We sell cleaning machines to hotels, schools and shopping centres, and they keep asking for one that does the floors by itself while people are still about. So I'd like a driverless floor cleaning robot for hard indoor floors: it sweeps, sucks up what it has swept, and wipes the floor behind itself. It runs dry, with no water on board. Plan for 200 a year.

It should clean a strip at least 450 mm wide, reach out past its own side to the skirting, and travel at 0.7 m/s or more. I want three hours on a charge and room for 3 kg of dirt, about 5 litres. It has to find its own dock and be full again within seven hours from the chargers we already sell, which are for 25.6 V packs and give 5 A. It must fit through a 700 mm door, stay under 650 mm high, turn round on the spot in a 1.1 m aisle, and climb access ramps of 1 in 12. Keep it under 45 kg, so that two people can lift it into a van.

It works among guests and children. A touch from any side has to stop it, at a push of less than 25 N, and it must never drive down a staircase. It needs an emergency stop that cuts the power to every motor. Cleaners won't carry tools: they must be able to empty the dirt, and take out the main brush and the mop for washing, by hand with the robot standing on its wheels.

The designer's answer:

**What the brief comes down to**

I reckon with 37 kg empty and 40 kg full, so about 400 N on the floor. A 1 in 12 ramp (4.8 degrees) then asks for 400 × 0.083 = 33 N of push. The hard cases are the foot of that ramp, a touch at speed, and a stair edge.

**Turning in the aisle**

1. The drive axle sits at mid-length, with a castor ahead and one behind on the centre line. With the axle 100 mm from the tail of an 813 mm body, the nose would sweep a circle of 1.43 m. From the middle, the farthest point is a side brush's tip: 346 + 110 = 456 mm, a circle of 0.91 m.

2. Each wheel is a 160 mm hub motor with an encoder and a spring-applied brake. At 95 rpm it runs 0.80 m/s without a gearbox. Two motors at 4 N m push 2 × 4 / 0.08 = 100 N, three times what the ramp needs.

**Keeping the wheels on the floor**

3. The castors bridge the foot of a ramp, so the drive wheels must drop by 347 × tan 2.4° = 15 mm. They hang on swing arms that drop 26 mm. A long, soft spring presses each wheel down: 5.4 N/mm × 42 mm × 51/125 = 92 N, plus 27 N of motor weight, or about 120 N.

4. Independent arms would let the body roll over its two castors. Both arms are therefore pinned to one 16 mm stainless shaft.

5. The arms' pivot lies low, 36 mm above the floor. Drive force then changes the wheel load by 36/125 of itself; at axle height it would be 80/125.

**Stopping at a touch**

6. Grip is 0.7 × 240 = 168 N, which slows 40 kg at 4.2 m/s². From 0.8 m/s that takes 76 mm. A bumper with that travel all round would make the body over 640 mm wide and leave the side brushes no reach. So lidar, depth camera and ultrasonic sensors first slow the robot to 0.15 m/s, where braking takes 3 mm.

7. The whole deck is the bumper. It floats 5 mm on five acetal slides, then meets rubber rings that give 2 mm. Four springs at 45 degrees centre it: 4 × (4.8 + 0.6) × ½ × 0.7 mm = 8 N at the trip it needs (the model still has 1.5 mm), where the 0.6 N/mm comes from their preload. Two Hall sensors read its shift in any direction.

8. Six cliff sensors look outward at 45 degrees. The front pair sees the floor 520 mm ahead of the axle, at least 140 mm before the castor's contact.

**Sweeping a floor that isn't flat**

9. A fixed brush loses the floor as its bristles wear. The head swings on two hangers and rides on its 68 mm brush, until two sleeves catch it 6 mm lower. An 80 W motor gives 0.25 × 40/16 = 0.6 N m at 1,200 rpm through a toothed belt.

10. Two 220 mm side brushes reach 592 mm across, about 45 mm past each side of the deck, and sweep inward.

**A mop that pulls off by hand**

11. Arms at the roller's ends would trap it. Two arms hold the shaft at its middle, and a half-roller pushes onto each end, held by a magnet. The price is leverage: 180 N, a little more than the wheels' grip, on a core's end puts 180 × 255/33.4 = 1,370 N on a bearing rated at 1,960 N. The shaft is quenched and tempered 42CrMo4.

12. A self-locking actuator lifts the roller 29 mm. A slotted link lets the lowered mop lie on the floor by its own weight.

**Dirt below, clean air above**

13. Air runs from the tunnel through a stretch hose and the bin to the filter and blower. The filter sits on a tall pipe. Five litres lie 98 mm deep, and the filter starts 134 mm above the bin's floor.

**Power and the emergency stop**

14. A 25.6 V, 28.5 Ah lithium iron phosphate pack holds 730 Wh. It hangs low through the base plate, in a steel tray.

15. Both contacts of the stop button lie in the coil circuit of a two-pole contactor, which feeds every motor. The computer stays on.

**How the pieces are made at 200 a year**

- Hood, tub, deck and head cover: vacuum-formed from ABS and routed. Injection moulds this large aren't justified for 200 sets. The shapes need draft and round corners.
- Light lenses and mop hubs: injection-moulded, at 800 of each.
- Base plate, hangers, cheeks and mop arms: cut from 6061 plate. Seats, pockets, slots, bores and threads are machined.
- Swing arms and axle caps: milled from 6061.
- Shelf, sheet brackets and guides: cut and bent.
- Guards, bezels and the button's well: sintered PA12, which needs no tools.
- Bin: rotomoulded HDPE, with HDPE pipes welded in.
- Bought: motors, castors, brushes, mop sleeves, filter, blower, actuator, battery, drivers, computer and sensors.

**Cables**

- The leads to wheels, brushes, mop and charge contacts pass the base plate through grommets. Those to moving parts need some slack.
- The battery and motor rails are single cores. The hood's leads are long enough to let it rise off its posts.
- The 3.3 V bumper lead has a different plug from the 5 V sensor leads, so it can't be plugged into 5 V.

**Order of assembly**

1. Castors, posts, cliff sensors, charge contacts and bumper slides go on the base plate.
2. Mop, drive axle and head are built aside and hung from below; the battery tray is screwed on between mop and drive axle.
3. Battery, wheel driver, fuse blocks and contactor follow, then deck and lidar.
4. The shelf goes on with blower, computer and boards; then tub, bin, hood and lid.
5. Main brush, mop pad and rollers go in last, by hand.

**Check against the brief**

- Strip of 450 mm: met; 592 mm swept, 515 mm wiped. Reach to the skirting: met, 45 mm.
- 0.7 m/s: met in the open, 0.80; near anything its sensors see, it slows to 0.15.
- Three hours: to be tested. The average draw must stay below 243 W. Brushes, blower, mop and computer at full rating take 270 W before the wheels. So the controller holds main brush and blower to what wheels, sensors, display, lights and contactor leave of 243 − (270 − 120 − 80) = 173 W; their pick-up at that is to be tested.
- 3 kg and 5 litres: met.
- Dock: two contacts at the tail and three infrared receivers; homing to be tested. The dock itself, with its infrared beacon and contacts, isn't in the model yet and must be designed first. Recharge: 28.5/5 = 5.7 h, met with the robot switched off. Left on at the dock, computer, lidar, depth camera and display would take up to 22.5/25.6 = 0.9 A of the 5, and it would come to about 7 h. So the computer sleeps on the dock, and with it lidar, camera and display; the time that the charge then takes, with its slower end, is to be tested.
- Door: met, 592 mm over soft brushes. Height: met, 575 mm with the beacon. Aisle: met as modelled, 0.91 m; the soft nose that touch asks for can bring it to 2 × 0.55 = 1.10 m, to be checked.
- Ramp: met for push and wheel drop. At the crest the wheels rise only 4 mm before their buffers, so the robot rocks from one castor to the other. It would need 15 mm, so the crest stays open: either the wheels get more room under the deck, or the landing on the castors must be shown to be harmless.
- 45 kg: met on the 37 kg estimate; to be weighed.
- Touch under 25 N: about 8 N plus friction from ahead or behind, to be tested. That only trips it: in the 4 mm until it stands, even from 0.15 m/s, the springs' push grows to 4 × 5.4 × ½ × 4.7 = 51 N, a miss. Softer springs or a slower approach must be worked out before release. On the flanks just behind the front corners, a push turns the deck about its nose slide. A trip at 1.5 mm would take roughly 3.7 N m there, or 3.7 / 0.144 = 26 N, so the controller must be set to trip at 0.7 mm: 26 × 0.7/1.5 = 12 N. The four corner slides lie 1.72 m from the nose slide in sum, and at a friction of 0.2 the deck's 12 N add 0.2 × 12/5 × 1.72 / 0.144 = 6 N. The same friction can hold the deck off its centre while the controller takes its zero, which adds another 6 N. That makes 24 N at the trip, close to the limit, and any weight that soft nose or touch strips put on the deck adds to it; friction and false trips are to be tested. When the robot turns on the spot, the push there grows past 25 N before it stands, also a miss, so these flanks need a soft cover. Missed at full speed: something that the sensors overlook is pushed along for about 70 mm. Also missed for things below the deck's rim, 128 mm up, and for overhangs above it; there only the sensors help. After backing, the front castor can also stand 10 mm ahead of the deck until it swings round. A soft nose must cover the castor and take up the 76 mm at under 25 N; the aisle leaves at most 550 − 410 = 140 mm, and the front sensors must see past it. Touch strips that trip below 25 N must go round the hood and low under the deck's rim, clear of the sensors' view, the side brushes, the charge contacts and the way out of main brush and mop. Ahead of hood and lidar cap they must take up the 76 mm too.
- Stairs: 76 mm to stop against 140 mm of warning; to be tested on dusty floors. The sensor's 10 ms cost 8 mm, so with a friction below 0.7 × 76/132 = 0.40 it would go over. If dust brings it that low, the top speed must fall or the sensors look farther ahead.
- Emergency stop: met.
- No tools: met. The bin lifts out under the lid, the main brush follows one thumb screw, and the rollers pull off. The side brushes do need a key.
- Cost: not costed.

**A touch doesn't stop it everywhere yet**

The soft nose, the flanks' soft cover, the touch strips, and softer springs or a slower approach still have to be worked out. They aren't in the model that follows, and they hold up its release.

design.py (build123d, millimetres) builds the pieces and their assembly, and ends with product, the parts list, where each made piece names the folder of its shop programs. Its other words: bodies: what moves as one, the first standing still; joins: how the copies of a body hold; joints: a tree, each at 0 in the pose drawn; stops: copies that meet at the end of a range; loops: pins that close a linkage; couples: gears, screws, belts and cables; rolls: how it runs on the floor; springs: their two ends; cables: drawn only; order: each copy with the way it comes from, and how far; show: about six seconds of the product at work; along: threaded on before the wire is fixed; slings: cloth or cord fast to two bodies; carries: the load of its use; yearly: how many are made in a year; spec: the ratings, loads, sizes and flows of such a product; drives: what moves each axis; tools: tool points with their payload. Part 1 of 5:

FILE: design.py
"""Commercial floor cleaning robot: sweeper-vacuum with two side brushes and a trailing mop roller.

It drives toward -y, +x is its left, and the origin lies on the floor under the middle of the drive axle.
"""

import functools
import math

from build123d import *


SIDES = (1, -1)  # left, right
PLAY = 0.4  # end play of pivots, at each side
EDGE_STOCK = 0.5  # on a laser-cut edge that is milled square to seat on
BOND, TAPE = 0.1, 0.15  # glue line; acrylic tape, which lets ABS grow on aluminium
PITCH = {3: 0.5, 4: 0.7, 5: 0.8, 6: 1, 8: 1.25}
CLEAR = {3: 3.4, 4: 4.5, 5: 5.5, 6: 6.6, 8: 9}

# ---- Hood and visor
WALL = 3  # of the formed covers
DRAFT = 1  # of hood and deck
HALF_W, NOSE, TAIL, CORNER = 245, 360, 392, 125  # from the drive axle
SEAM, BROW, TOP = 278, 430, 550
SHOULDER = 88  # how far the crown rounds in from the flanks
RAKE, RAKE_EASE = 0.4, 15  # how much further it leans back at the front, and over what height that sets in
VISOR_T, VISOR_GAP, VISOR_Z, VISOR_Y, VISOR_R = 2, 0.2, 438, -205, 22
WINDOW_W, WINDOW_H, WINDOW_R = 100, 22, 4  # depth camera
HOLDER_L, PANE_SINK, DEPTH_CAMERA, DEPTH_CAMERA_PITCH = 42, 11, (90, 17.5, 25), 45
FACE_Y, FACE_Z, FACE_LEAN = -320, 501, 43  # middle of the display
EYE_X, EYE_W, EYE_L = 54, 7, 58
DISPLAY_HOLE = (126, 70, 5)
DISPLAY_SINK, DISPLAY_T = 14, 4
CAMERA_Z, CAMERA_D = 415, 14
MIKE_Z, MIKE_D, MIKE_BEZEL = 392, 9, (24, 14, 3)
DISC_Z, DISC_D, DISC_T, DISC_SINK, BEZEL_D = 333, 94, 1, 9, 100
DISC_HOLES = ((24, 6, 8), (39, 12, 6))  # radius, count, diameter
VENT_Y, VENT_Z, VENT_SLOTS, VENT_PITCH, VENT_W, VENT_H = 172, 318, 8, 8.5, 3, 44
BUTTON_HOLE, SWITCH_X, SWITCH_Z = 22.5, 80, 375  # main switch and charging socket on the back
STOP_Y, STOP_Z, STOP_LEAN, WELL_D, WELL_DEEP = 366.7, 510, 33.5, 60, 22  # on the rear shoulder

# ---- Lid
LID_W, LID_FRONT, LID_REAR, LID_R, LID_GAP = 276, -182, 230, 25, 1.5
BEACON_AT, BEACON_D, BEACON_H = (-92, -136), 58, 25
GRIPS = ((0, -134, 0), (-60, 172, 90))  # x, y, turn
GRIP_L, GRIP_W, GRIP_DEEP = 84, 20, 12
FRAME_T, FRAME_W, FRAME_FRONT, FRAME_REAR, LEDGE = 5, 300, -196, 272, 12
HINGE_X, HINGE_Y, HINGE_Z, HINGE_T, LID_OPEN = 84, 258, 535.5, 8, 105
HINGE_R, HINGE_BAR, HINGE_ARM, HINGE_DEEP = 37, 9, 320, 10  # middle radius and width of the gooseneck; length and depth of its arm
CARRIER_T, CARRIER_RAIL, CARRIER_FRONT, CARRIER_REAR, CARRIER_TONGUE = 3, 20, -179, 200, 116
CARRIER_NECK, CARRIER_WINDOW, CARRIER_BAR, CARRIER_SCREW_YS = (-130, -105), (-95, 105), 45, (-85, 50, 185)  # along y
GRIP_FLANGE, GRIP_PLAY = 2.5, 0.2  # round the grip, and round that in the carrier
HINGE_PIN, HINGE_PIN_L, HINGE_EYE = 5, 10, 5.1
HINGE_BLOCK_W, HINGE_BLOCK_L, HINGE_BLOCK_H, HINGE_SCREW_PITCH = 12, 25, 12, 15
FRAME_Z, CARRIER_Z = (TOP - WALL - TAPE - t for t in (FRAME_T, CARRIER_T))

# ---- Tub, lights and lidar
TUB_Z, TUB_R, TUB_DRAFT, SEAM_GAP, SEAM_STEP = 176, 50, 2, 0.8, 0.7
TUB_OPENING = (330, -292, 324, 50)
STANDOFF_X, STANDOFF_Y = 174, 215
TAB_W, TAB_H, TAB_LAP, TAB_X, TAB_Y = 50, 30, 4, 90, 150
TAB_LEAD, TAB_SLANT = 22, 20
LIGHT_Z, LIGHT_L, LIGHT_H, LIGHT_TURN = 225, 133, 20, 36
LIDAR_Y, LIDAR_D, LIDAR_BASE_H, LIDAR_PITCH = -335, 60, 33, 46
PEDESTAL_TOP, PEDESTAL_TOP_D, PEDESTAL_FOOT_D, PEDESTAL_FOOT_Y, PEDESTAL_BACK = 214, 132, 164, -319, -286
CAP_Z, CAP_TOP, CAP_D, SMALL_WALL = 237, 268, 122, 2
LIDAR_SEAT, LIDAR_ARM_W, PEDESTAL_SCREW_X, LIDAR_FOOT_Y = 180, 100, 42, -264

# ---- Deck, which is the bumper. It leads what is fixed by 9 at nose and tail, 5 along the flanks, and 3 behind the front corners, where it trips within 1
DECK_W, DECK_FRONT, DECK_REAR, DECK_FRONT_R, DECK_REAR_R = 500, -410, 403, 190, 135
DECK_TOP, DECK_RIM, DECK_EDGE_R = 173, 128, 9
CHIN_W, CHIN_Z, CHIN_SLANT = 170, 109, 15
CHIN_ROOT_R = 5.5  # the router leaves it round
FAIRING_Z, FAIRING_HALF, FAIRING_TIP_R, FAIRING_ROOT_R = 48, 100, 48, 90  # its flanks lie at 45 degrees
DECK_OPENING = (376, -302, 334, 50)
SONAR_Z, SONAR_D, SONAR_PITCH, SONAR_TURN = 150, 20, 22, 42
SONAR_REAR_X, SONAR_REAR_TURN = 70, 140
DOCK_EYE_Z, DOCK_EYE_D = 125, 7
REAR_EYE_X, REAR_EYE_Z = 20, 137
BUMP, BUMP_SQUEEZE, BUMP_RING = 5, 2, (18, 9.5, 5)  # free travel, and what the rubber rings on the slides' pins give after it
SLIDE_X, SLIDE_Y, SLIDE_D, SLIDE_PIN, NOSE_TRAVEL = 207, 190, 24, 10, BUMP + BUMP_SQUEEZE + 1
SLIDE_FOOT, SLIDE_FOOT_T, SLIDE_WASHER = 44, 4, (40, 5.3, 1.5)
BUMP_SPRING_D, BUMP_SPRING_L, ANCHOR_D, ANCHOR_EYE, ANCHOR_CRANK = 10, 47, 6, 14, 5
HALL_X, HALL_Y, HALL_PITCH, HALL_CASE, DECK_MAGNET = 205, 255, 24, (12, 29), (10, 3)

# ---- Frame
PLATE_Z, PLATE_T, PLATE_W, PLATE_FRONT, PLATE_REAR, PLATE_FRONT_R, PLATE_REAR_R = 130, 6, 468, -396, 372, 174, 125
PLATE_TOP = PLATE_Z + PLATE_T
POST, POST_CORE, POST_COUNTERBORE, POST_X, POST_YS = 20, 8, 8, 122, (-167, 215)
SHEET, BRACKET = 2, 3  # the two thicknesses that are bent, each over its own thickness as radius
SHELF_Z, SHELF_END, SHELF_FLANGE, SHELF_BOLT_Z = 278, 285, 32, 259
BUFFER, GROMMET_HOLE, CLINCH_HOLE = 15, 14, 5.4

# ---- Running gear
WHEEL_D, WHEEL_W, TRACK = 160, 40, 420
AXLE_Z, AXLE_D, AXLE_FLATS, AXLE_SLOT = WHEEL_D / 2, 16, 14, 16.1
SWING_Y, SWING_Z = 125, 36  # the arms' pivot lies low, so that drive and brake hardly change the wheels' load
SWING_D, SWING_FIT, SWING_SEAT, SWING_PIN = 16, 0.05, 18, (6, 40)
ARM_X, ARM_W, ARM_BOSS, ARM_NOSE, ARM_TOP, ARM_SHELF = 171, 28, 14, -52, 31, -14  # from the axle
CLAMP_GAP, CLAMP_PITCH, CLAMP_L, CLAMP_H = 1, 34, 52, 25
SPRING_Y, SPRING_Z, SPRING_D, SPRING_POCKET, SEAT_T, SEAT_L = 74, 58, 22, 23, 2, 40
DROOP_Y, DROOP_PIN, DROOP_PIN_L, DROOP_WASHER, DROOP_WASHER_T, DROOP_PAD_T = -46, 8, 90, 24, 2, 3
FORK_W, FORK_END, NOSE_R = 10, -34, 2
SWING_HANGER_T, SWING_HANGER_W, SWING_HANGER_R, SWING_HANGER_PITCH = 12, 44, 16, 28
PIVOT_D, BUSH_D, EYE_R, HANGER_T, HANGER_W, HANGER_PITCH = 10, 12, 12, 10, 36, 20  # of head and mop
DOWEL, DOWEL_SUNK, DOWEL_SEAT, DOWEL_HOLE = (4, 12), 7, 3.98, 4.02  # tight in each hanger, and a slip fit in the base plate
CASTOR_YS, CASTOR_D, CASTOR_W, CASTOR_TRAIL = (-364, 330), 80, 50, 16
CASTOR_H, CASTOR_PLATE, CASTOR_PLATE_T, CASTOR_PITCH = 105, 60, 2.5, 46

# ---- Sweeping head
HEAD_W, HEAD_FRONT, HEAD_REAR, HEAD_TOP, HEAD_R = 476, -336, -84, 93, 50
HEAD_NOSE_W, HEAD_KNEE_Y, HEAD_KNEE_R = 440, -180, 100  # its arms narrow toward the front, and so stay inside the deck's corners
HEAD_BAY_W, HEAD_BAY_Y, HEAD_RIM, HEAD_BLOCK_Y, HEAD_LOW = 230, -240, 58, -160, 12
HEAD_DRAFT = 3
HEAD_PIVOT_Y, CHEEK_X, CHEEK_T, CHEEK_FRONT, CHEEK_RIM = -245, 172, 8, -263, 42
HEAD_SLEEVE_Y, COVER_SCREW_Y, HEAD_BUFFER_AT = -110, -176, (70, -110)
SLEEVE_D, SLEEVE_HEAD, SLEEVE_HEAD_T, SLEEVE_DROP = 10, 20, 3, 8
TYRE_NOTCH_X, TYRE_NOTCH_Z, DOOR_Y, DOOR_Z, DOOR_GAP, NOTCH_R = 231, 80, -166, 72, 0.5, 6
BRUSH_Y, BRUSH_D, BRUSH_L, BRUSH_BITE, SQUARE = -128, 68, 336, 1.5, 10  # the floor bends the bristles by the bite
BRUSH_X, BRUSH_FLOAT, BRUSH_TWIST = -2, 1, 60  # its middle, its play at each end, and how far the rows' ends lead
BRUSH_Z = BRUSH_D / 2 - BRUSH_BITE
TUNNEL_FRONT, TUNNEL_REAR, TUNNEL_WALL, TUNNEL_ROOF = -48, 39.5, 3, 4  # from the brush's axis
TUNNEL_LOW, TUNNEL_MOUTH, TUNNEL_TOP = 10.5, 32, 76  # the front wall ends at the mouth
TUNNEL_PORTS = [(TUNNEL_REAR - 4, 36.5), (TUNNEL_REAR - 4, -18), (TUNNEL_FRONT + 4, 36.5)]
LIP_LOW, LIP_T, LIP_HOLE, LIP_PITCH, LIP_ZS, STRIP_H, STRIP_T = 1, 1.5, 6, 100, (45, 26), 12, 1.5  # front, rear
GATE_W, GATE_H, GATE_PITCH, FLAP_W, SLIT_W = 30, 16, 80, 40, 1
SHAFT_D, BEARING_D, BEARING_W, RING_D, RING_T = 10, 22, 6, 13.5, 2.5  # 6900 bearings
SPACER_BORE, SLIP_D = SHAFT_D + 0.2, SHAFT_D - 0.03  # a slip fit slides out of its bearing
BONDED_SEAT = BEARING_D + 0.03  # for retaining compound
CUP_CIRCLE, CUP_FLANGE, CUP_FLANGE_T, CUP_SEAT, CUP_L, SHOULDER_BORE = 35, 44, 3, 28, 14, 19
IDLER_R, IDLER_FLANGE_R, IDLER_FLANGE_T, IDLER_SCREW = 35, 37.5, 3, (-58, 11.5)  # its seat passes the whole brush
BELT_PITCH, BELT_W, BRUSH_TEETH, BRUSH_BELT, MOP_TEETH, MOP_BELT = 3, 9, (16, 40), 85, (24, 40), 75  # HTD 3M
PULLEY_HUB_L, PULLEY_FLANGE_T, PULLEY_FACE = 7.5, 1.2, 10.3
BELT_BACK, BELT_LAND, GROOVE_DEEP, GROOVE_W = 0.8, 0.38, 1.28, 2
PULLEYS = {16: (5, 18, 12, 3), 24: (8, 25, 16, 4), 40: (10, 42, 28, 5)}  # teeth: bore, flange, hub, set screw
BRUSH_MOTOR_Z, BRUSH_MOTOR_D, BRUSH_MOTOR_CIRCLE, MOTOR_PILOT, MOTOR_SINK, TENSION = 66, 42, 34, 22, 4, 2
BRUSH_GUARD_RADII, BRUSH_GUARD_WALL, GUARD_EAR, GUARD_EAR_T = (23.8, 23), 1.5, (30, 29), 3  # round brush and motor; along and across the belt
SIDE_X, SIDE_Y, SIDE_Z, SIDE_LEAN, SIDE_D, SIDE_TUFTS = 186, -292, 47, 5, 220, 24
SIDE_MOTOR_CIRCLE, SIDE_BRACKET_W, SIDE_SCREW_ZS = 31, 54, (11, 22)
BOSS_D, BOSS_HOLE, BOSS_COLLAR, BOSS_NECK, BOSS_BORE, CAP_GRIP = 46, 52, 28, 18, 8, 17
HUB_BORE = 6.05  # on the gear motor's 6 mm D shaft
HUB_D, HUB_TOP, HUB_SHOULDER, HUB_END, HUB_SPIGOT, HUB_FLATS, HUB_SCREW_Z = 22, -7, -15, -21, 16, 12, -11

# ---- Mop
MOP_Y, MOP_D, MOP_L, MOP_CORE = 195, 68, 521, 50
MOP_CAP_D, MOP_CAP_T, MOP_CAP_HOLE = 58, 3, 12
MOP_RIGID_L, MOP_HUB_D, MOP_HUB_T = 476, 48, 2  # shaft, cores and hubs end inside the bumper; only foam stands out
MOP_BEARING_D, MOP_BEARING_W, MOP_END_PLAY = 26, 8, 0.1  # 6000 bearings
MOP_SEAT = MOP_BEARING_D + 0.03  # for retaining compound
PILOT_POCKET, MOP_SHAFT_SLOT, KEY_HOLE = 3, 10, 6  # the motor slides to tension the belt, and a key reaches its screws through the other arm
MOP_CORE_WALL, SLEEVE_BORE = 1.8, MOP_CORE - 1.5  # the foam grips its core
MOP_Z = MOP_D / 2
MOP_PIVOT_Y, MOP_ARM_T, MOP_MOTOR_TURN, MOP_MOTOR_CIRCLE, MOP_FLAT = 110, 8, 120, 28, 4
MOP_MAGNET, MOP_CHAMFER, MOP_GAP = (12, 3), 1, 0.5
GUARD_RADII, BAR_EYE_R = (24.5, 21.5), 8  # round roller and motor
BAR_Y, BAR_Z, BAR_THREAD, FRONT_BAR, LIFT_Z, LIFT_PIN, LIFT_FORK = 205, 92, 10, (135, 72), 258, 6, 21
LIFT_STROKE, FLOAT_DOWN, FLOAT_UP = 35, 6, 22  # the mop lies on the floor by its weight, and follows it so far
LINK_W, LINK_PIN, LINK_PIN_Z, ROD_D = 14, 4, 128, 8

# ---- Dirt path
DUCT_D, DUCT_BORE, SPIGOT_FLANGE, SPIGOT_FLANGE_T, SPIGOT_L, SPIGOT_PITCH, HOSE_D = 40, 36, 72, 10, 40, 62, 46
BIN_W, BIN_FRONT, BIN_REAR, BIN_H, BIN_EDGE_R, BIN_MOUTH = 200, -164, 126, 200, 10, (150, 228, 15)
BIN_R, BIN_REAR_R = 20, 55  # turned round, it stays high on the rear guides and holds the lid open
GUIDE_W, GUIDE_FOOT, GUIDE_KNEE, GUIDE_H, GUIDE_FLARE, GUIDE_PLAY, GUIDE_X = 24, 40, 62, 100, 20, 1.5, 65
GUIDE_HOLES, FOOT_IN, FOOT_H, GASKET_T, GASKET_D = (11, 33), 22, 3, 4, 53  # from the guide's face
BIN_Z, BIN_Y = SHELF_Z + SHEET + FOOT_H, (BIN_FRONT + BIN_REAR) / 2
BIN_LID_T, BIN_SCREW_Y, HANDLE_PITCH = 4, 125, 96
PIPE_Z, RISER_L, STUB_L, PORT_HOLE, SPIGOT_MOUTH, SEAL_BORE, SEAL_T = 270, 176, 162, 44, 7, 38.2, 2
PIPE_LEAD, PIPE_LEAD_L = 1.5, 4
BLOWER_Y, BLOWER_CIRCLE = 30, 94
FILTER_D, FILTER_H, FILTER_GRIP = 120, 55, 12  # it sits on top of its pipe, 17 above a full load of 6 litres
FILTER_Z = PIPE_Z + STUB_L - FILTER_GRIP
BAFFLE_W, BAFFLE_H, BAFFLE_TAB, BAFFLE_RIM = 140, 66, 30, 12

# ---- Electrics
BATTERY_W, BATTERY_L, BATTERY_H, BATTERY_Y, TRAY_Z = 220, 150, 140, 15, 30
TRAY_SCREW_X, TRAY_SCREW_PITCH, STRAP_Y, STRAP_W, STRAP_SCREW_X, PAD_T = 124, 110, 35, 30, 127, 4
BOARD_W, BOARD_L, BOARD_T, BOARD_X, BOARD_Y, BOARD_INSET, BOARD_STANDOFF = 100, 140, 1.6, 56, 208, 5, 10
POWER_PLUGS = {"battery": (41, -50), "coil": (41, -34), "computer": (41, -14), "socket": (41, 44), "charge": (22, 61), "stop": (0, 61), "switch": (-22, 61), "link": (-41, 0)}
CONTROL_PLUGS = {
    "supply": (-41, -52), "right brush": (-41, -38), "mop": (-41, -25), "lift": (-41, -13), "docking": (-41, 8), "wheels": (-41, 26), "computer": (-41, 42),
    "front cliff": (-28, -61), "blower": (-12, -61), "left brush": (2, -61), "main brush": (20, -61),
    "bumper": (-30, 61), "sonar": (-14, 61), "rear cliff": (2, 61), "lights": (17, 61), "beacon": (30, 61), "link": (41, 0),
}
COMPUTER_AT, COMPUTER_PITCH = (-40, -228), (100, 75)  # VESA 75 along y
BRUSH_DRIVER_AT, BRUSH_DRIVER_PITCH = (68, -228), 84
WHEEL_DRIVER_AT, WHEEL_DRIVER_PITCH = (0, -208), 144
FUSE_BLOCK_AT, FUSE_BLOCK_PITCH = (70, 160), 72
MOTOR_FUSES_AT = (-70, 160)
CONTACTOR_AT, CONTACTOR_PITCH = (-70, 232), 56
COVER_W, COVER_FRONT, COVER_REAR, COVER_H, PILLAR_YS = 222, 134, 290, 90, (165, 250)
DISCONNECT_Y, DISCONNECT_PITCH = 100, 72
CLIFF_X, CLIFF_Y, CLIFF_FRONT, CLIFF_REAR = 105, -352, (38, 137), (33, 92)  # the corner ones: turn, and reach from the centre of the deck's or the plate's corner
CLIFF_TILT, CLIFF_W, CLIFF_FOOT, CLIFF_RISE, CLIFF_SEAT, CLIFF_PITCH, CLIFF_CASE = 45, 28, 20, 31, 22, 18, (26, 12, 12)
CONTACT_X, CONTACT_W, CONTACT_H, CONTACT_BLOCK_L, CONTACT_PITCH = 70, 40, 20, 20, 26
CONTACT_EAR, TERMINAL_X = 14, 27  # the ear stands out beside the block, and carries the cable's lug so far from the contact's middle


# ================================================================ Features and places

UP, DOWN, LEFT, RIGHT, AHEAD, BACK = (0, 0, 1), (0, 0, -1), (1, 0, 0), (-1, 0, 0), (0, -1, 0), (0, 1, 0)
STANDING = (Align.CENTER, Align.CENTER, Align.MIN)
HANGING = (Align.CENTER, Align.CENTER, Align.MAX)
CUT = Mode.SUBTRACT


def sin(angle):
    return math.sin(math.radians(angle))


def cos(angle):
    return math.cos(math.radians(angle))


def tan(angle):
    return math.tan(math.radians(angle))


def at(x, y, z, way=UP, turn=0):
    """A place whose z points that way."""
    return Location(Plane((x, y, z), x_dir=BACK if way[0] else LEFT, z_dir=way)) * Rot(0, 0, turn)


def out(side):
    return (side, 0, 0)


def ring_of(circle, count, start=0):
    return [(circle / 2 * cos(start + k * 360 / count), circle / 2 * sin(start + k * 360 / count)) for k in range(count)]


def rod(d, z0, z1, mode=Mode.ADD):
    with Locations((0, 0, min(z0, z1))):
        Cylinder(d / 2, abs(z1 - z0), align=STANDING, mode=mode)


def block(w, length, z0, z1, mode=Mode.ADD):
    with Locations((0, 0, min(z0, z1))):
        Box(w, length, abs(z1 - z0), align=STANDING, mode=mode)


def drilled(d, depth):
    """A blind hole below z = 0 that ends in the drill's point."""
    rod(d, 0, -depth, CUT)
    with Locations((0, 0, -depth)):
        Cone(0, d / 2, d / 2 / tan(59), align=HANGING, mode=CUT)


def tapped(m, depth):
    """A blind thread below z = 0, over its deeper core hole."""
    rod(m, 0, -depth, CUT)
    drilled(round(m - PITCH[m], 1), depth + 3 * PITCH[m])


def countersunk(m, depth):
    """The seat of an ISO 10642 screw below z = 0."""
    rod(CLEAR[m], 0, -depth, CUT)
    Cone(0, 1.13 * m, 1.13 * m, align=HANGING, mode=CUT)


def half_section(*corners):
    """The outline (radius, z) of a round piece, to revolve about z."""
    with BuildSketch(Plane.XZ) as section:
        Polygon(*corners, align=None)
    return section.sketch


def rounded_plan(plane, w, front, rear, front_r, rear_r=None):
    with BuildSketch(plane) as plan:
        with Locations((0, (front + rear) / 2)):
            Rectangle(w, rear - front)
        fillet(plan.vertices().group_by(Axis.Y)[0], front_r)
        fillet(plan.vertices().group_by(Axis.Y)[-1], rear_r or front_r)
    return plan.sketch


def level(z):
    return Plane.XY.offset(z)


def bent_strip(plane, line, thickness):
    """The section of sheet that is bent along a line of corners through its middle."""
    with BuildSketch(plane) as section:
        with BuildLine():
            FilletPolyline(*line, radius=1.5 * thickness)
        trace(line_width=thickness)
    return section.sketch


def wrapped(plane, circles):
    """The outline that a band takes round circles (x, y, radius), listed anticlockwise."""
    runs = []
    for (x0, y0, r0), (x1, y1, r1) in zip(circles, circles[1:] + circles[:1]):
        way = math.degrees(math.atan2(y1 - y0, x1 - x0) - math.acos((r0 - r1) / math.hypot(x1 - x0, y1 - y0)))
        runs.append(((x0 + r0 * cos(way), y0 + r0 * sin(way)), (x1 + r1 * cos(way), y1 + r1 * sin(way))))
    with BuildSketch(plane) as outline:
        with BuildLine():
            for run, following in zip(runs, runs[1:] + runs[:1]):
                straight = Line(*run)
                TangentArc(run[1], following[0], tangent=straight % 1)
        make_face()
    return outline.sketch


def solve(function, low, high):
    """Where a rising function passes zero."""
    for _ in range(50):
        middle = (low + high) / 2
        low, high = (middle, high) if function(middle) < 0 else (low, middle)
    return low


def belt_centres(teeth, belt):
    r1, r2 = (n * BELT_PITCH / math.tau for n in teeth)
    return solve(lambda c: 2 * math.sqrt(c * c - (r2 - r1) ** 2) + math.pi * (r1 + r2) + 2 * (r2 - r1) * math.asin((r2 - r1) / c) - belt * BELT_PITCH, r1 + r2, 200)


def on_wall(turn, along, z, reach, z0, lean):
    """A place on an upright wall that faces the front turned by an angle; its z points out of the wall."""
    return Rot(0, 0, turn) * Pos(along, -reach, z0) * Rot(90 - lean, 0, 0) * Pos(0, (z - z0) / cos(lean), 0)


def body_reach(turn):
    return {0: NOSE, 180: TAIL}.get(turn, HALF_W)


def on_hood(turn, along, z):
    return on_wall(turn, along, z, body_reach(turn), SEAM, DRAFT)


def on_deck(turn, along, z):
    return on_wall(turn, along, z, {0: -DECK_FRONT, 180: DECK_REAR}.get(turn, DECK_W / 2), DECK_RIM, DRAFT)


def on_deck_corner(side, turn):
    """The place of a flat sensor behind a round corner of the deck."""
    r, y = (DECK_FRONT_R, DECK_FRONT + DECK_FRONT_R) if turn < 90 else (DECK_REAR_R, DECK_REAR - DECK_REAR_R)
    sag = (SONAR_PITCH + SONAR_D + 3) ** 2 / 8 / (r - WALL)
    return Pos(side * (DECK_W / 2 - r), y) * on_wall(side * turn, 0, SONAR_Z, r - round(sag, 1), DECK_RIM, DRAFT)


# Places on the covers
FACE = Pos(0, FACE_Y, FACE_Z) * Rot(90 - FACE_LEAN, 0, 0)
WINDOW = at(0, -NOSE, VISOR_Z + WINDOW_H / 2, AHEAD)
DISC, CAMERA, MIKE = (on_hood(0, 0, z) for z in (DISC_Z, CAMERA_Z, MIKE_Z))
VENTS = [on_hood(90 * s, VENT_Y * s, VENT_Z) for s in SIDES]
MAIN_SWITCH, CHARGE_SOCKET = (on_hood(180, s * SWITCH_X, SWITCH_Z) for s in SIDES)
STOP_WELL = Rot(0, 0, 180) * Pos(0, -STOP_Y, STOP_Z) * Rot(90 - STOP_LEAN, 0, 0)
STOP_BUTTON = STOP_WELL * Pos(0, 0, -WELL_DEEP)
CAMERA_SCREWS = [WINDOW * at(s * DEPTH_CAMERA_PITCH / 2, -WINDOW_H / 2, DEPTH_CAMERA[2] / 2 - HOLDER_L, AHEAD) for s in SIDES]
GRIP_PLACES = [at(x, y, TOP, UP, turn) for x, y, turn in GRIPS]
TUB_RIM, TUB_CORNER = SEAM - SEAM_GAP, CORNER - SEAM_STEP
LIGHTS = [Pos(sx * (HALF_W - CORNER), sy * (reach - CORNER)) * Rot(0, 0, 90 - sx * 90 + sx * sy * LIGHT_TURN) for sy, reach in ((-1, NOSE), (1, TAIL)) for sx in SIDES]
TAB_WALLS = [(90 * s, s * y) for s in SIDES for y in (-TAB_Y, TAB_Y / 2)] + [(0, s * TAB_X) for s in SIDES] + [(180, 0)]
TABS = [on_wall(turn, along, TUB_RIM + TAB_LAP, body_reach(turn) - SEAM_STEP - WALL - TAPE, TUB_RIM, -TUB_DRAFT) for turn, along in TAB_WALLS]
FRONT_CORNERS, REAR_CORNERS = ([on_deck_corner(s, turn) for s in SIDES] for turn in (SONAR_TURN, SONAR_REAR_TURN))
SONARS = [on_deck(0, 0, SONAR_Z), *FRONT_CORNERS, *(on_deck(90 * s, 0, SONAR_Z) for s in SIDES), *(on_deck(180, -s * SONAR_REAR_X, SONAR_Z) for s in SIDES), *REAR_CORNERS]
DOCK_EYES = [on_deck(0, 0, DOCK_EYE_Z), *(on_deck(180, -s * REAR_EYE_X, REAR_EYE_Z) for s in SIDES)]

# Places on the frame
POSTS = [(s * POST_X, y) for y in POST_YS for s in SIDES]
STANDOFFS = [(s * STANDOFF_X, y) for y in (-STANDOFF_Y, STANDOFF_Y) for s in SIDES]
SLIDES = [(s * SLIDE_X, y) for y in (-SLIDE_Y, SLIDE_Y) for s in SIDES]
NOSE_SLIDE = (0, CASTOR_YS[0])
SLIDE_PLACES = [at(x, y, PLATE_TOP, UP, math.degrees(math.atan2(-math.copysign(1, y), -math.copysign(1, x)))) for x, y in SLIDES]  # x points along the spring
ANCHOR_REACH = SLIDE_D / 2 + ANCHOR_EYE + BUMP_SPRING_L + ANCHOR_CRANK
ANCHORS = [tuple((place * Pos(ANCHOR_REACH, 0)).position)[:2] for place in SLIDE_PLACES]
HALLS = [(s * HALL_X, HALL_Y) for s in SIDES]
HALL_SCREWS = [(x + s * HALL_PITCH / 2, y) for x, y in HALLS for s in SIDES]
SWING_HANGER_X = ARM_X + ARM_W / 2 + PLAY + 1  # its inner face
SWING_HANGERS = [(s * (SWING_HANGER_X + SWING_HANGER_T / 2), SWING_Y) for s in SIDES]
SWING_HANGER_SCREWS = [(x, y + k * SWING_HANGER_PITCH / 2) for x, y in SWING_HANGERS for k in SIDES]
PULLEY_L = PULLEY_HUB_L + 2 * PULLEY_FLANGE_T + PULLEY_FACE
MOP_ARM_X = PULLEY_L / 2 + RING_T + MOP_END_PLAY + MOP_BEARING_W / 2
MOP_ARM_IN, MOP_ARM_OUT = MOP_ARM_X - MOP_ARM_T / 2, MOP_ARM_X + MOP_ARM_T / 2
MOP_HANGERS = [(s * (MOP_ARM_OUT + 1 + PLAY + HANGER_T / 2), MOP_PIVOT_Y) for s in SIDES]
HEAD_HANGERS = [(s * (CHEEK_X - 1 - PLAY - HANGER_T / 2), HEAD_PIVOT_Y) for s in SIDES]
HANGER_SCREWS = [(x, y + k * HANGER_PITCH / 2) for x, y in MOP_HANGERS + HEAD_HANGERS for k in SIDES]
DOWELS = MOP_HANGERS + HEAD_HANGERS + SWING_HANGERS
CASTOR_HOLES = ring_of(CASTOR_PITCH * math.sqrt(2), 4, 45)
CASTOR_BOLTS = [(x, y + castor) for castor in CASTOR_YS for x, y in CASTOR_HOLES]
BUFFERS = [(s * x, y) for x, y in ((ARM_X, 0), HEAD_BUFFER_AT) for s in SIDES]
DROOP_PINS, SPRING_SEATS = ([(s * ARM_X, y) for s in SIDES] for y in (DROOP_Y, SPRING_Y))
TRAY_SCREWS = [(s * TRAY_SCREW_X, BATTERY_Y + k * TRAY_SCREW_PITCH / 2) for s in SIDES for k in SIDES]
STRAP_SCREWS = [(s * STRAP_SCREW_X, STRAP_Y) for s in SIDES]
LIDAR_HOLES = ring_of(LIDAR_PITCH * math.sqrt(2), 4, 45)
LIDAR_FOOT_SCREWS = [(s * LIDAR_ARM_W / 3, LIDAR_FOOT_Y) for s in SIDES]
UNIT_SCREWS = [(x + s * pitch / 2, y) for (x, y), pitch in ((WHEEL_DRIVER_AT, WHEEL_DRIVER_PITCH), (FUSE_BLOCK_AT, FUSE_BLOCK_PITCH), (MOTOR_FUSES_AT, FUSE_BLOCK_PITCH), (CONTACTOR_AT, CONTACTOR_PITCH)) for s in SIDES]
CLIFF_BRACKETS = [  # each looks toward its own -y
    *(Pos(s * CLIFF_X, CLIFF_Y, PLATE_TOP) for s in SIDES),
    *(Pos(s * (DECK_W / 2 - DECK_FRONT_R), DECK_FRONT + DECK_FRONT_R, PLATE_TOP) * Rot(0, 0, s * CLIFF_FRONT[0]) * Pos(0, -CLIFF_FRONT[1]) for s in SIDES),
    *(Pos(s * (PLATE_W / 2 - PLATE_REAR_R), PLATE_REAR - PLATE_REAR_R, PLATE_TOP) * Rot(0, 0, 180 - s * CLIFF_REAR[0]) * Pos(0, -CLIFF_REAR[1]) for s in SIDES),
]
CLIFF_FLANGE = Pos(0, 0, SHEET / 2) * Rot(180 - CLIFF_TILT, 0, 0) * Pos(0, CLIFF_SEAT, SHEET / 2)  # the sensor's seat on its bracket
CLIFF_FOOT_HOLES = [(s * CLIFF_PITCH / 2, CLIFF_FOOT - 7) for s in SIDES]
CLIFF_SCREWS = [tuple((place * Pos(hole)).position)[:2] for place in CLIFF_BRACKETS for hole in CLIFF_FOOT_HOLES]
CONTACT_Y = PLATE_REAR - CONTACT_BLOCK_L / 2
CONTACT_BLOCK_SCREWS = [(s * CONTACT_X + k * CONTACT_PITCH / 2, CONTACT_Y - 4) for s in SIDES for k in SIDES]
WAYS = {  # where cables pass the base plate
    "wheel": [(s * 140, 75) for s in SIDES],
    "side brush": [(s * SIDE_X, SIDE_Y - 7) for s in SIDES],
    "brush": [(60, -268)],
    "mop": [(-132, 122)],
    "charge": [(s * CONTACT_X, 312) for s in SIDES],
}
GROMMETS = sum(WAYS.values(), [])
BOARDS = [(s * BOARD_X, BOARD_Y) for s in SIDES]
BOARD_HOLES = [(sx * (BOARD_W / 2 - BOARD_INSET), sy * (BOARD_L / 2 - BOARD_INSET)) for sx in SIDES for sy in SIDES]
BOARD_SCREWS = [(x + u, y + v) for x, y in BOARDS for u, v in BOARD_HOLES]
BOARD_Z = SHELF_Z - SHEET + BOARD_STANDOFF
COMPUTER_HOLES = [(sx * COMPUTER_PITCH[0] / 2, sy * COMPUTER_PITCH[1] / 2) for sx in SIDES for sy in SIDES]
SHELF_UNIT_SCREWS = [(COMPUTER_AT[0] + x, COMPUTER_AT[1] + y) for x, y in COMPUTER_HOLES] + [(BRUSH_DRIVER_AT[0], BRUSH_DRIVER_AT[1] + s * BRUSH_DRIVER_PITCH / 2) for s in SIDES]
BLOWER_MOUNTS = [(x, BLOWER_Y + y) for x, y in ring_of(BLOWER_CIRCLE, 3, 90)]
GUIDES = [  # each faces the bin with its own +y
    *(Pos(s * GUIDE_X, BIN_FRONT - GUIDE_PLAY, SHELF_Z) for s in SIDES),
    *(Pos(s * (BIN_W / 2 + GUIDE_PLAY), BIN_Y, SHELF_Z) * Rot(0, 0, 90 * s) for s in SIDES),
    *(Pos(s * (BIN_W / 2 - BIN_REAR_R), BIN_REAR - BIN_REAR_R, SHELF_Z) * Rot(0, 0, 135 * s) * Pos(0, -BIN_REAR_R - GUIDE_PLAY) for s in SIDES),
]
GUIDE_SCREWS = [tuple((place * Pos(0, y)).position)[:2] for place in GUIDES for y in GUIDE_HOLES]
PILLARS = [(0, y) for y in PILLAR_YS]
DISCONNECT = at(POST_X - POST / 2, DISCONNECT_Y, SHELF_BOLT_Z, LEFT)  # on the shelf's flange
DISCONNECT_SCREWS = [DISCONNECT * Pos(s * DISCONNECT_PITCH / 2, 0) for s in SIDES]
LIFT_SCREWS = [(0, BAR_Y + s * 16) for s in SIDES]
HINGE_BLOCK_X = HINGE_X + HINGE_PIN_L - 1 - HINGE_T / 2 + HINGE_BLOCK_W / 2
HINGE_BLOCK_SCREWS = [(s * HINGE_BLOCK_X, HINGE_Y + k * HINGE_SCREW_PITCH / 2) for s in SIDES for k in SIDES]
CARRIER_SCREWS = [(s * HINGE_X, y) for s in SIDES for y in CARRIER_SCREW_YS]

# Places on the head and the mop
CHEEK_OUT, CHEEK_MID = CHEEK_X + CHEEK_T, CHEEK_X + CHEEK_T / 2
COVER_SCREWS = [(s * CHEEK_MID, y) for s in SIDES for y in (HEAD_SLEEVE_Y, COVER_SCREW_Y)]
SIDE_MOTORS = [Pos(s * SIDE_X, SIDE_Y, SIDE_Z) * Rot(SIDE_LEAN, 0, 0) for s in SIDES]
SIDE_MOTOR_HOLES = [hole for hole in ring_of(SIDE_MOTOR_CIRCLE, 6) if abs(hole[1]) > 1]
SIDE_REACH = CHEEK_FRONT - SIDE_Y  # from the motor's axis to the cheek's front edge
BRUSH_CENTRES, MOP_CENTRES = belt_centres(BRUSH_TEETH, BRUSH_BELT), belt_centres(MOP_TEETH, MOP_BELT)
BRUSH_MOTOR_TURN = 180 - math.degrees(math.asin((BRUSH_MOTOR_Z - BRUSH_Z) / BRUSH_CENTRES))
BRUSH_MOTOR_Y = BRUSH_Y + BRUSH_CENTRES * cos(BRUSH_MOTOR_TURN)
PULLEY_MID = PULLEY_L - PULLEY_FLANGE_T - PULLEY_FACE / 2  # from the hub's end to the belt's middle
CUP_X = CHEEK_OUT + CUP_FLANGE_T  # its outer face
STUB_X, CUP_HOLES = CUP_X - 2 * BEARING_W, ring_of(CUP_CIRCLE, 3, 270)
BRUSH_PULLEY_X = CUP_X + RING_T + PULLEY_L  # the hubs' ends; the teeth lie next to the bearings
BRUSH_BELT_X = BRUSH_PULLEY_X - PULLEY_MID
BRUSH_GUARD = at(CHEEK_OUT, BRUSH_Y, BRUSH_Z, LEFT, BRUSH_MOTOR_TURN)
GUARD_EARS = [(GUARD_EAR[0], s * GUARD_EAR[1]) for s in SIDES]
MOP_MOTOR_Y, MOP_MOTOR_Z = MOP_Y + MOP_CENTRES * cos(MOP_MOTOR_TURN), MOP_Z + MOP_CENTRES * sin(MOP_MOTOR_TURN)
MOP_MOTOR_HOLES = ring_of(MOP_MOTOR_CIRCLE, 4, MOP_MOTOR_TURN)  # on and across the line of centres, where a key passes pulley and belt
MOP_BARS = [(BAR_Y, BAR_Z), FRONT_BAR]
MOP_INNER_X = MOP_ARM_OUT + MOP_GAP  # the inner hubs' faces
LIP_XS = [(k - 1.5) * LIP_PITCH for k in range(4)]
HOSE_Z, HOSE_TOP = HEAD_TOP + 4, SHELF_Z - SHEET - SPIGOT_FLANGE_T - 6


# ================================================================ Covers


def crown_inset(z, rake, sink):
    """How far the crown, sunk by a wall, stands in from the seam at height z."""

    def point(turn):
        high, rise = TOP - BROW, (TOP - BROW) * sin(turn)
        slant = math.hypot(rise, RAKE_EASE)
        way_in, way_up = SHOULDER * sin(turn) + rake * rise / slant * high * cos(turn), high * cos(turn)
        norm = math.hypot(way_in, way_up)
        return (BROW - SEAM) * tan(DRAFT) + SHOULDER * (1 - cos(turn)) + rake * (slant - RAKE_EASE) + sink * way_up / norm, BROW + rise - sink * way_in / norm

    return point(solve(lambda turn: point(turn)[1] - z, 0, 90))[0]


def body_plan(z, side, front):
    return rounded_plan(level(z), 2 * (HALF_W - side), front - NOSE, TAIL - side, CORNER - side)


@functools.cache
def hood_form(sink, low=SEAM):
    """The hood as a solid, down to low, with its faces sunk by so much."""
    heights = [BROW + (TOP - sink - BROW) * sin(k * 7.5) for k in range(13)]
    crown = [body_plan(z, crown_inset(z, 0, sink), crown_inset(z, RAKE, sink)) for z in heights]
    with BuildPart() as form:
        loft(crown)
        loft([body_plan(low, *[sink + (low - SEAM) * tan(DRAFT)] * 2), crown[0]], ruled=True)
    return form.part


@functools.cache
def tub_form(sink, high=TUB_RIM):
    low, inset = TUB_Z + sink, SEAM_STEP + sink
    with BuildPart() as form:
        extrude(body_plan(high, *[inset + (TUB_RIM - high) * tan(TUB_DRAFT)] * 2), low - high, taper=TUB_DRAFT)
        fillet(form.edges().group_by(Axis.Z)[0], TUB_R - sink)
    return form.part


@functools.cache
def corner_form(sink):
    """The tub's corner, carried right round its own centre."""
    with BuildPart() as form:
        revolve(half_section((0, TUB_Z + sink), (TUB_CORNER - sink - (TUB_RIM - TUB_Z - sink) * tan(TUB_DRAFT), TUB_Z + sink), (TUB_CORNER - sink, TUB_RIM), (0, TUB_RIM)))
        fillet(form.edges().group_by(Axis.Z)[0], TUB_R - sink)
    return form.part


@functools.cache
def deck_form(sink, low=FAIRING_Z):
    inset = sink + (low - DECK_RIM) * tan(DRAFT)
    with BuildPart() as form:
        extrude(rounded_plan(level(low), DECK_W - 2 * inset, DECK_FRONT + inset, DECK_REAR - inset, DECK_FRONT_R - inset, DECK_REAR_R - inset), DECK_TOP - sink - low, taper=DRAFT)
        fillet(form.edges().group_by(Axis.Z)[-1], DECK_EDGE_R - sink)
    return form.part


@functools.cache
def head_form(sink, low=HEAD_LOW):
    half, bay, inset = HEAD_W / 2, HEAD_BAY_W / 2, sink + (low - HEAD_RIM) * tan(HEAD_DRAFT)
    left = {(half, HEAD_REAR): 8, (half, HEAD_KNEE_Y): HEAD_KNEE_R, (HEAD_NOSE_W / 2, HEAD_FRONT): HEAD_R, (bay, HEAD_FRONT): 8, (bay, HEAD_BAY_Y): 15}  # with their radii
    corners = {**left, **{(-x, y): r for (x, y), r in reversed(left.items())}}
    with BuildPart() as form:
        with BuildSketch(level(low)):
            with BuildLine():
                FilletPolyline(*corners, radius=list(corners.values()), close=True)
            make_face()
            offset(amount=-inset)
        extrude(amount=HEAD_TOP - sink - low, taper=HEAD_DRAFT)
        fillet(form.edges().group_by(Axis.Z)[-1], 4.5 - sink)
    return form.part


@functools.cache
def cap_form(sink, low=CAP_Z):
    with BuildPart() as form:
        revolve(half_section((0, low), (CAP_D / 2 - sink + (CAP_Z - low) * tan(3), low), (CAP_D / 2 - sink - (CAP_TOP - sink - CAP_Z) * tan(3), CAP_TOP - sink), (0, CAP_TOP - sink)))
        fillet(form.edges().group_by(Axis.Z)[-1], 8 - sink)
    return form.part


def lid_outline(z, gap=0):
    return rounded_plan(level(z), LID_W + 2 * gap, LID_FRONT - gap, LID_REAR + gap, LID_R + gap)


def window_outline(gap=0):
    with BuildSketch(Plane(WINDOW)) as outline:
        RectangleRounded(WINDOW_W + 2 * gap, WINDOW_H + 2 * gap, WINDOW_R + gap)
    return outline.sketch


def display_outline(gap=0):
    with BuildSketch(Plane(FACE)) as outline:
        RectangleRounded(DISPLAY_HOLE[0] + 2 * gap, DISPLAY_HOLE[1] + 2 * gap, DISPLAY_HOLE[2] + gap)
    return outline.sketch


def eye_outline(x, gap=0):
    with BuildSketch(Plane(FACE)) as outline:
        with Locations((x, 0)):
            SlotOverall(EYE_L + 2 * gap, EYE_W + 2 * gap, rotation=90)
    return outline.sketch


def light_outline(gap=0):
    with BuildSketch(Plane.YZ.offset(CORNER)) as outline:
        with Locations((0, LIGHT_Z)):
            SlotOverall(LIGHT_L + 2 * gap, LIGHT_H + 2 * gap)
    return outline.sketch


def lidar_notch():
    """The tub's opening round the lidar's cap and pedestal, seen from the front."""
    half = [(PEDESTAL_FOOT_D / 2 + 8, TUB_Z - 18), (PEDESTAL_TOP_D / 2 + 0.5, PEDESTAL_TOP + 0.5), (CAP_D / 2 + 0.6, PEDESTAL_TOP + 6), (CAP_D / 2 - 0.6, CAP_TOP + 0.6)]
    with BuildSketch(Plane.XZ.offset(NOSE)) as outline:
        Polygon(*half, *[(-x, z) for x, z in half[::-1]], align=None)
        fillet(outline.vertices().group_by(Axis.Y)[-1] + outline.vertices().group_by(Axis.Y)[1], 8.5)
    return outline.sketch


def visor_side():
    """What the visor keeps of the crown, seen from the side."""
    with BuildSketch(Plane.YZ) as outline:
        with Locations((VISOR_Y, VISOR_Z)):
            Rectangle(NOSE, TOP - SEAM, align=(Align.MAX, Align.MIN))
        fillet(outline.vertices().group_by(Axis.Y)[0].sort_by(Axis.X)[-1], VISOR_R)
    return outline.sketch


def fairing_outline():
    end = 1.5 * FAIRING_HALF
    with BuildSketch(Plane.YZ) as outline:
        with BuildLine():
            FilletPolyline((-end, DECK_RIM), (-FAIRING_HALF, DECK_RIM), (0, DECK_RIM - FAIRING_HALF), (FAIRING_HALF, DECK_RIM), (end, DECK_RIM), radius=(FAIRING_ROOT_R, FAIRING_TIP_R, FAIRING_ROOT_R))
            Polyline((end, DECK_RIM), (end, DECK_TOP), (-end, DECK_TOP), (-end, DECK_RIM))
        make_face()
    return outline.sketch

def chin_outline():
    """The tongue in the deck's front rim that holds the docking sensor."""
    half, end = CHIN_W / 2, CHIN_W / 2 + 15
    side = [(end, DECK_RIM), (half, DECK_RIM), (half - (DECK_RIM - CHIN_Z) * tan(CHIN_SLANT), CHIN_Z)]
    with BuildSketch(Plane.XZ.offset(-DECK_FRONT)) as outline:
        with BuildLine():
            FilletPolyline(*side, *[(-x, z) for x, z in side[::-1]], radius=(CHIN_ROOT_R, 2, 2, CHIN_ROOT_R))
            Polyline((-end, DECK_RIM), (-end, DECK_TOP), (end, DECK_TOP), (end, DECK_RIM))
        make_face()
    return outline.sketch


def make_hood():
    with BuildPart() as hood:
        add(hood_form(0))
        add(hood_form(WALL, SEAM - 5), mode=CUT)
        extrude(lid_outline(TOP, LID_GAP), 10, both=True, mode=CUT)
        extrude(window_outline(BOND), -30, mode=CUT)
        extrude(display_outline(BOND), 20, both=True, mode=CUT)
        for place, d in ((DISC, BEZEL_D + 2 * BOND), (CAMERA, CAMERA_D), (MIKE, MIKE_D), (MAIN_SWITCH, BUTTON_HOLE), (CHARGE_SOCKET, BUTTON_HOLE)):
            with Locations(place):
                rod(d, -6, 2, CUT)
        with Locations(STOP_WELL):
            rod(WELL_D + 2 * BOND, -12, 2, CUT)
        for vent in VENTS:
            with BuildSketch(Plane(vent)):
                with GridLocations(VENT_PITCH, 0, VENT_SLOTS, 1):
                    SlotOverall(VENT_H, VENT_W, rotation=90)
            extrude(amount=6, dir=LEFT, both=True, mode=CUT)
    return hood.part


def visor_notch():
    with BuildSketch(Plane(WINDOW)) as outline:
        with Locations((0, BOND - WINDOW_H / 4)):
            RectangleRounded(WINDOW_W + 2 * BOND, 1.5 * WINDOW_H, WINDOW_R + BOND)
    return outline.sketch


def make_visor():
    with BuildPart() as visor:
        add(hood_form(-VISOR_GAP - VISOR_T))
        extrude(visor_side(), DECK_W, both=True, mode=Mode.INTERSECT)
        add(hood_form(-VISOR_GAP), mode=CUT)
        extrude(visor_notch(), 30, both=True, mode=CUT)
        for side in SIDES:
            extrude(eye_outline(side * EYE_X, BOND), 20, both=True, mode=CUT)
    return visor.part


def make_eye_bar():
    with BuildPart() as bar:
        extrude(eye_outline(0), 20, both=True)
        add(hood_form(-VISOR_GAP - VISOR_T - 0.4), mode=Mode.INTERSECT)
        add(hood_form(WALL), mode=CUT)
    return bar.part


def make_display_frame():
    """The display is taped to its back, and so is changed from inside the hood."""
    with BuildPart() as frame:
        extrude(display_outline(), DISPLAY_SINK, both=True)
        add(hood_form(0.5), mode=Mode.INTERSECT)
        extrude(display_outline(-SMALL_WALL), DISPLAY_SINK - SMALL_WALL, both=True, mode=CUT)
        extrude(display_outline(-4), DISPLAY_SINK, both=True, mode=CUT)
    return frame.part


def make_camera_holder():
    """A tube through hood and visor: its rim frames the window, the depth camera slides in from behind."""
    with BuildPart() as holder:
        extrude(window_outline(), -HOLDER_L)
        add(hood_form(-VISOR_GAP - VISOR_T - 0.4), mode=Mode.INTERSECT)
        extrude(window_outline(-SMALL_WALL), -HOLDER_L, mode=CUT)
        with Locations(*CAMERA_SCREWS):
            rod(CLEAR[3], 1, -SMALL_WALL - 1, CUT)
    return holder.part


def make_camera_pane():
    with BuildPart() as pane:
        with BuildSketch():
            RectangleRounded(WINDOW_W - 2 * (SMALL_WALL + BOND), WINDOW_H - 2 * (SMALL_WALL + BOND), WINDOW_R - SMALL_WALL)
        extrude(amount=2)
    return pane.part


def make_speaker_bezel():
    """The dark bore in which the disc is sunk; its floor is the speaker's baffle."""
    r, bore, floor = BEZEL_D / 2, DISC_D / 2 + 1, -DISC_SINK - DISC_T - BOND
    with BuildPart() as bezel:
        revolve(half_section((bore, 0), (r, 0), (r, -WALL - BOND), (r + 2.5, -WALL - BOND), (r + 2.5, -WALL - 1.6), (r - 0.5, -WALL - 1.6), (r - 0.5, floor - 3), (36, floor - 3), (36, floor - 1.5), (bore - 5, floor - 1.5), (bore - 5, floor), (bore, floor)))
    return bezel.part


def make_speaker_disc():
    with BuildPart() as disc:
        with BuildSketch():
            Circle(DISC_D / 2)
            Circle(DISC_HOLES[0][2] / 2, mode=CUT)
            for radius, count, d in DISC_HOLES:
                with PolarLocations(radius, count, 180 / count * (count > 6)):
                    Circle(d / 2, mode=CUT)
        extrude(amount=DISC_T)
    return disc.part


def make_microphone_bezel():
    """The oval boss round the microphone."""
    length, high, proud = MIKE_BEZEL
    with BuildPart() as bezel:
        with BuildSketch():
            SlotOverall(length, high)
        extrude(amount=proud)
        fillet(bezel.edges().group_by(Axis.Z)[-1], 1)
        rod(MIKE_D, 0, proud, CUT)
    return bezel.part


def make_stop_button_well():
    """Keeps the stop button inside the bumper's line; its head stands three strokes above the rim, for a flat hand."""
    with BuildPart() as rim:
        with Locations(STOP_WELL):
            rod(WELL_D + 8, -WELL_DEEP, 5)
        add(hood_form(-VISOR_GAP), mode=CUT)
    with BuildPart() as well:
        with Locations(STOP_WELL):
            rod(WELL_D, -WELL_DEEP - WALL, 5)
        add(rim.part)
        add(hood_form(-VISOR_GAP - VISOR_T), mode=Mode.INTERSECT)
        with Locations(STOP_WELL):
            rod(WELL_D - 2 * SMALL_WALL, -WELL_DEEP, 5, CUT)
            rod(BUTTON_HOLE, -WELL_DEEP - WALL, 0, CUT)
    return well.part


def make_vent_pad():  # open foam that silences the exhaust
    with BuildPart() as pad:
        with BuildSketch():
            RectangleRounded(VENT_SLOTS * VENT_PITCH + 14, VENT_H + 16, 4)
        extrude(amount=PAD_T)
    return pad.part


def make_lid():
    with BuildPart() as lid:
        extrude(lid_outline(TOP), -WALL)
        with Locations((*BEACON_AT, TOP)):
            rod(BUTTON_HOLE, 0, -WALL, CUT)
        for place in GRIP_PLACES:
            with BuildSketch(Plane(place)):
                SlotOverall(GRIP_L + 2 * BOND, GRIP_W + 2 * BOND)
            extrude(amount=-WALL, mode=CUT)
    return lid.part


def grip_flange(gap=0):
    with BuildSketch() as outline:
        SlotOverall(GRIP_L + 2 * (GRIP_FLANGE + gap), GRIP_W + 2 * (GRIP_FLANGE + gap))
    return outline.sketch


def make_grip():
    """Its flange is bonded under the lid, and pilots the lid into the carrier."""
    with BuildPart() as grip:
        with BuildSketch():
            SlotOverall(GRIP_L, GRIP_W)
        extrude(amount=-GRIP_DEEP)
        extrude(Pos(0, 0, -WALL - BOND) * grip_flange(), -2)
        extrude(Pos(0, 0, -WALL - BOND - 2) * grip_flange(), -3, taper=30)
        with BuildSketch():
            SlotOverall(GRIP_L - 2.4, GRIP_W - 2.4)
        extrude(amount=1.2 - GRIP_DEEP, mode=CUT)
    return grip.part


def make_lid_carrier():
    """Screwed to both hinges; its tongue rests on the top frame, so that the lid can be pressed onto its tape from above."""
    outer, inner, tongue = HINGE_X + CARRIER_RAIL / 2, HINGE_X - CARRIER_RAIL / 2, CARRIER_TONGUE / 2
    bar = CARRIER_WINDOW[1] + CARRIER_BAR
    half = [(tongue, CARRIER_FRONT), (tongue, CARRIER_NECK[0]), (outer, CARRIER_NECK[1]), (outer, CARRIER_REAR), (inner, CARRIER_REAR), (inner, bar)]
    with BuildPart() as carrier:
        with BuildSketch() as outline:
            Polygon(*half, *[(-x, y) for x, y in half[::-1]], align=None)
            add(rounded_plan(Plane.XY, 2 * inner, *CARRIER_WINDOW, 10), mode=CUT)
            fillet([v for v in outline.wires().sort_by(SortBy.LENGTH)[-1].vertices() if v.Y != bar], 4)
            with Locations(*[Pos(x, y) * Rot(0, 0, turn) for x, y, turn in GRIPS]):
                add(grip_flange(GRIP_PLAY), mode=CUT)
        extrude(amount=CARRIER_T)
        with Locations(*[(x, y, CARRIER_T) for x, y in CARRIER_SCREWS]):
            countersunk(3, CARRIER_T)
    return carrier.part


def hinge_outline(stock=0):
    edge_y, edge_z, top = LID_REAR + LID_GAP - HINGE_Y, FRAME_Z - HINGE_Z, CARRIER_Z - HINGE_Z + stock
    arm = math.degrees(math.atan2(edge_z, edge_y) + math.asin(HINGE_BAR / 2 / math.hypot(edge_y, edge_z))) + LID_OPEN
    with BuildSketch(Plane.YZ) as outline:
        Circle(HINGE_R + HINGE_BAR / 2)
        Circle(HINGE_R - HINGE_BAR / 2, mode=CUT)
        Polygon((0, 0), (-top, top), (-80, top), (-80, -80), (80 * cos(arm), 80 * sin(arm)), align=None, mode=Mode.INTERSECT)
        with Locations(Rot(0, 0, arm) * Pos(HINGE_R / 2, 0)):
            SlotCenterToCenter(HINGE_R, HINGE_BAR)
        with Locations((-HINGE_R, top)):
            Rectangle(HINGE_ARM, HINGE_DEEP + stock, align=(Align.MAX, Align.MAX))
        Circle(6)
    return outline.sketch


def make_lid_hinge():
    """A gooseneck about the origin; its spoke meets the top frame when the lid is open."""
    with BuildPart() as hinge:
        extrude(hinge_outline(), HINGE_T / 2, both=True)
        with Locations(at(0, 0, 0, LEFT)):
            rod(HINGE_EYE, -HINGE_T, HINGE_T, CUT)
        with Locations(*[(0, y - HINGE_Y, CARRIER_Z - HINGE_Z) for y in CARRIER_SCREW_YS]):
            rod(3, 0, -HINGE_DEEP, CUT)
    return hinge.part


def make_hinge_block():
    with BuildPart() as piece:
        block(HINGE_BLOCK_W, HINGE_BLOCK_L, 0, -HINGE_BLOCK_H)
        with GridLocations(0, HINGE_SCREW_PITCH, 1, 2):
            rod(3, 0, -HINGE_BLOCK_H, CUT)
        with Locations(at(0, 0, HINGE_Z - FRAME_Z, LEFT)):
            rod(4, -HINGE_BLOCK_W, HINGE_BLOCK_W, CUT)
    return piece.part


def tongue_pocket():
    with BuildSketch(level(FRAME_T)) as outline:
        with Locations((0, CARRIER_FRONT - 2)):
            RectangleRounded(CARRIER_TONGUE + 4, 2 * LEDGE, 6, align=(Align.CENTER, Align.MIN))
    return outline.sketch


def make_top_frame():
    """Bonded under the hood's top: the lid's ledge and its carrier's stop, and the hood's hold on the posts."""
    with BuildPart() as frame:
        extrude(rounded_plan(level(0), FRAME_W, FRAME_FRONT, FRAME_REAR, 38), FRAME_T)
        extrude(rounded_plan(level(0), LID_W - 2 * LEDGE, LID_FRONT + LEDGE, LID_REAR - LEDGE, 60), FRAME_T, mode=CUT)
        with Locations(*[(s * HINGE_X, LID_REAR + LID_GAP - 20) for s in SIDES]):
            block(HINGE_T + 6, 40, 0, FRAME_T, CUT)
        extrude(tongue_pocket(), -CARRIER_T, mode=CUT)
        for places, m in ((POSTS, 5), (HINGE_BLOCK_SCREWS, 3)):
            with Locations(*[(x, y, FRAME_T) for x, y in places]):
                countersunk(m, FRAME_T)
    return frame.part


def make_tub():
    with BuildPart() as tub:
        add(tub_form(0))
        add(tub_form(WALL, TUB_RIM + 5), mode=CUT)
        extrude(rounded_plan(level(TUB_Z), *TUB_OPENING), WALL, mode=CUT)
        with Locations(*STANDOFFS):
            rod(CLEAR[5], TUB_Z, TUB_Z + WALL, CUT)
        extrude(lidar_notch(), -TUB_OPENING[1] - NOSE - 10, mode=CUT)
        for light in LIGHTS:
            extrude(light * light_outline(2 * BOND), -35, mode=CUT)
    return tub.part


def make_seam_tab():
    """Taped inside the tub; its slanted end leads the hood's rim into line."""
    middle = -SHEET / 2
    with BuildPart() as tab:
        extrude(bent_strip(Plane.YZ, [(-TAB_H, middle), (0, middle), (TAB_LEAD * cos(TAB_SLANT), middle - TAB_LEAD * sin(TAB_SLANT))], SHEET), TAB_W / 2, both=True)
    return tab.part


LENS_PROUD, LENS_BACK, LENS_FLANGE = 0.5, 1.5, 1.6


def lens_blank():
    with BuildPart() as flange:
        extrude(light_outline(4), -45)
        add(corner_form(WALL + BOND), mode=Mode.INTERSECT)
    with BuildPart() as blank:
        extrude(light_outline(-0.4), -45, taper=-DRAFT)
        add(corner_form(-LENS_PROUD), mode=Mode.INTERSECT)
        add(flange.part)
    return blank.part


def lens_hollow():
    with BuildPart() as hollow:
        extrude(light_outline(-2.4), -45, taper=-DRAFT)
        add(corner_form(LENS_BACK), mode=Mode.INTERSECT)
    return hollow.part


def make_light_lens():
    """About the corner's centre, facing +x: a shallow cup with a flange that is bonded inside the tub."""
    with BuildPart() as lens:
        add(lens_blank())
        add(lens_hollow(), mode=CUT)
        add(corner_form(WALL + BOND + LENS_FLANGE), mode=CUT)
    return lens.part


def sonar_outline(gap=0):
    with BuildSketch() as outline:
        SlotOverall(SONAR_PITCH + SONAR_D + 2 * gap, SONAR_D + 2 * gap)
    return outline.sketch


def make_deck():
    with BuildPart() as kept:
        block(2 * DECK_W, 2 * DECK_W, DECK_RIM, DECK_TOP + 1)
        extrude(fairing_outline(), DECK_W, both=True)
        extrude(chin_outline(), 20, both=True)
    with BuildPart() as deck:
        add(deck_form(0, FAIRING_Z - 2))
        add(deck_form(WALL, FAIRING_Z - 5), mode=CUT)
        add(kept.part, mode=Mode.INTERSECT)
        extrude(rounded_plan(level(DECK_TOP), *DECK_OPENING), -WALL, mode=CUT)
        with Locations(*SLIDES, NOSE_SLIDE):
            rod(CLEAR[5], DECK_TOP, DECK_TOP - WALL, CUT)
        for sonar in SONARS:
            extrude(sonar * sonar_outline(), 6, both=True, mode=CUT)
        with Locations(*DOCK_EYES):
            rod(DOCK_EYE_D, -6, 2, CUT)
    return deck.part
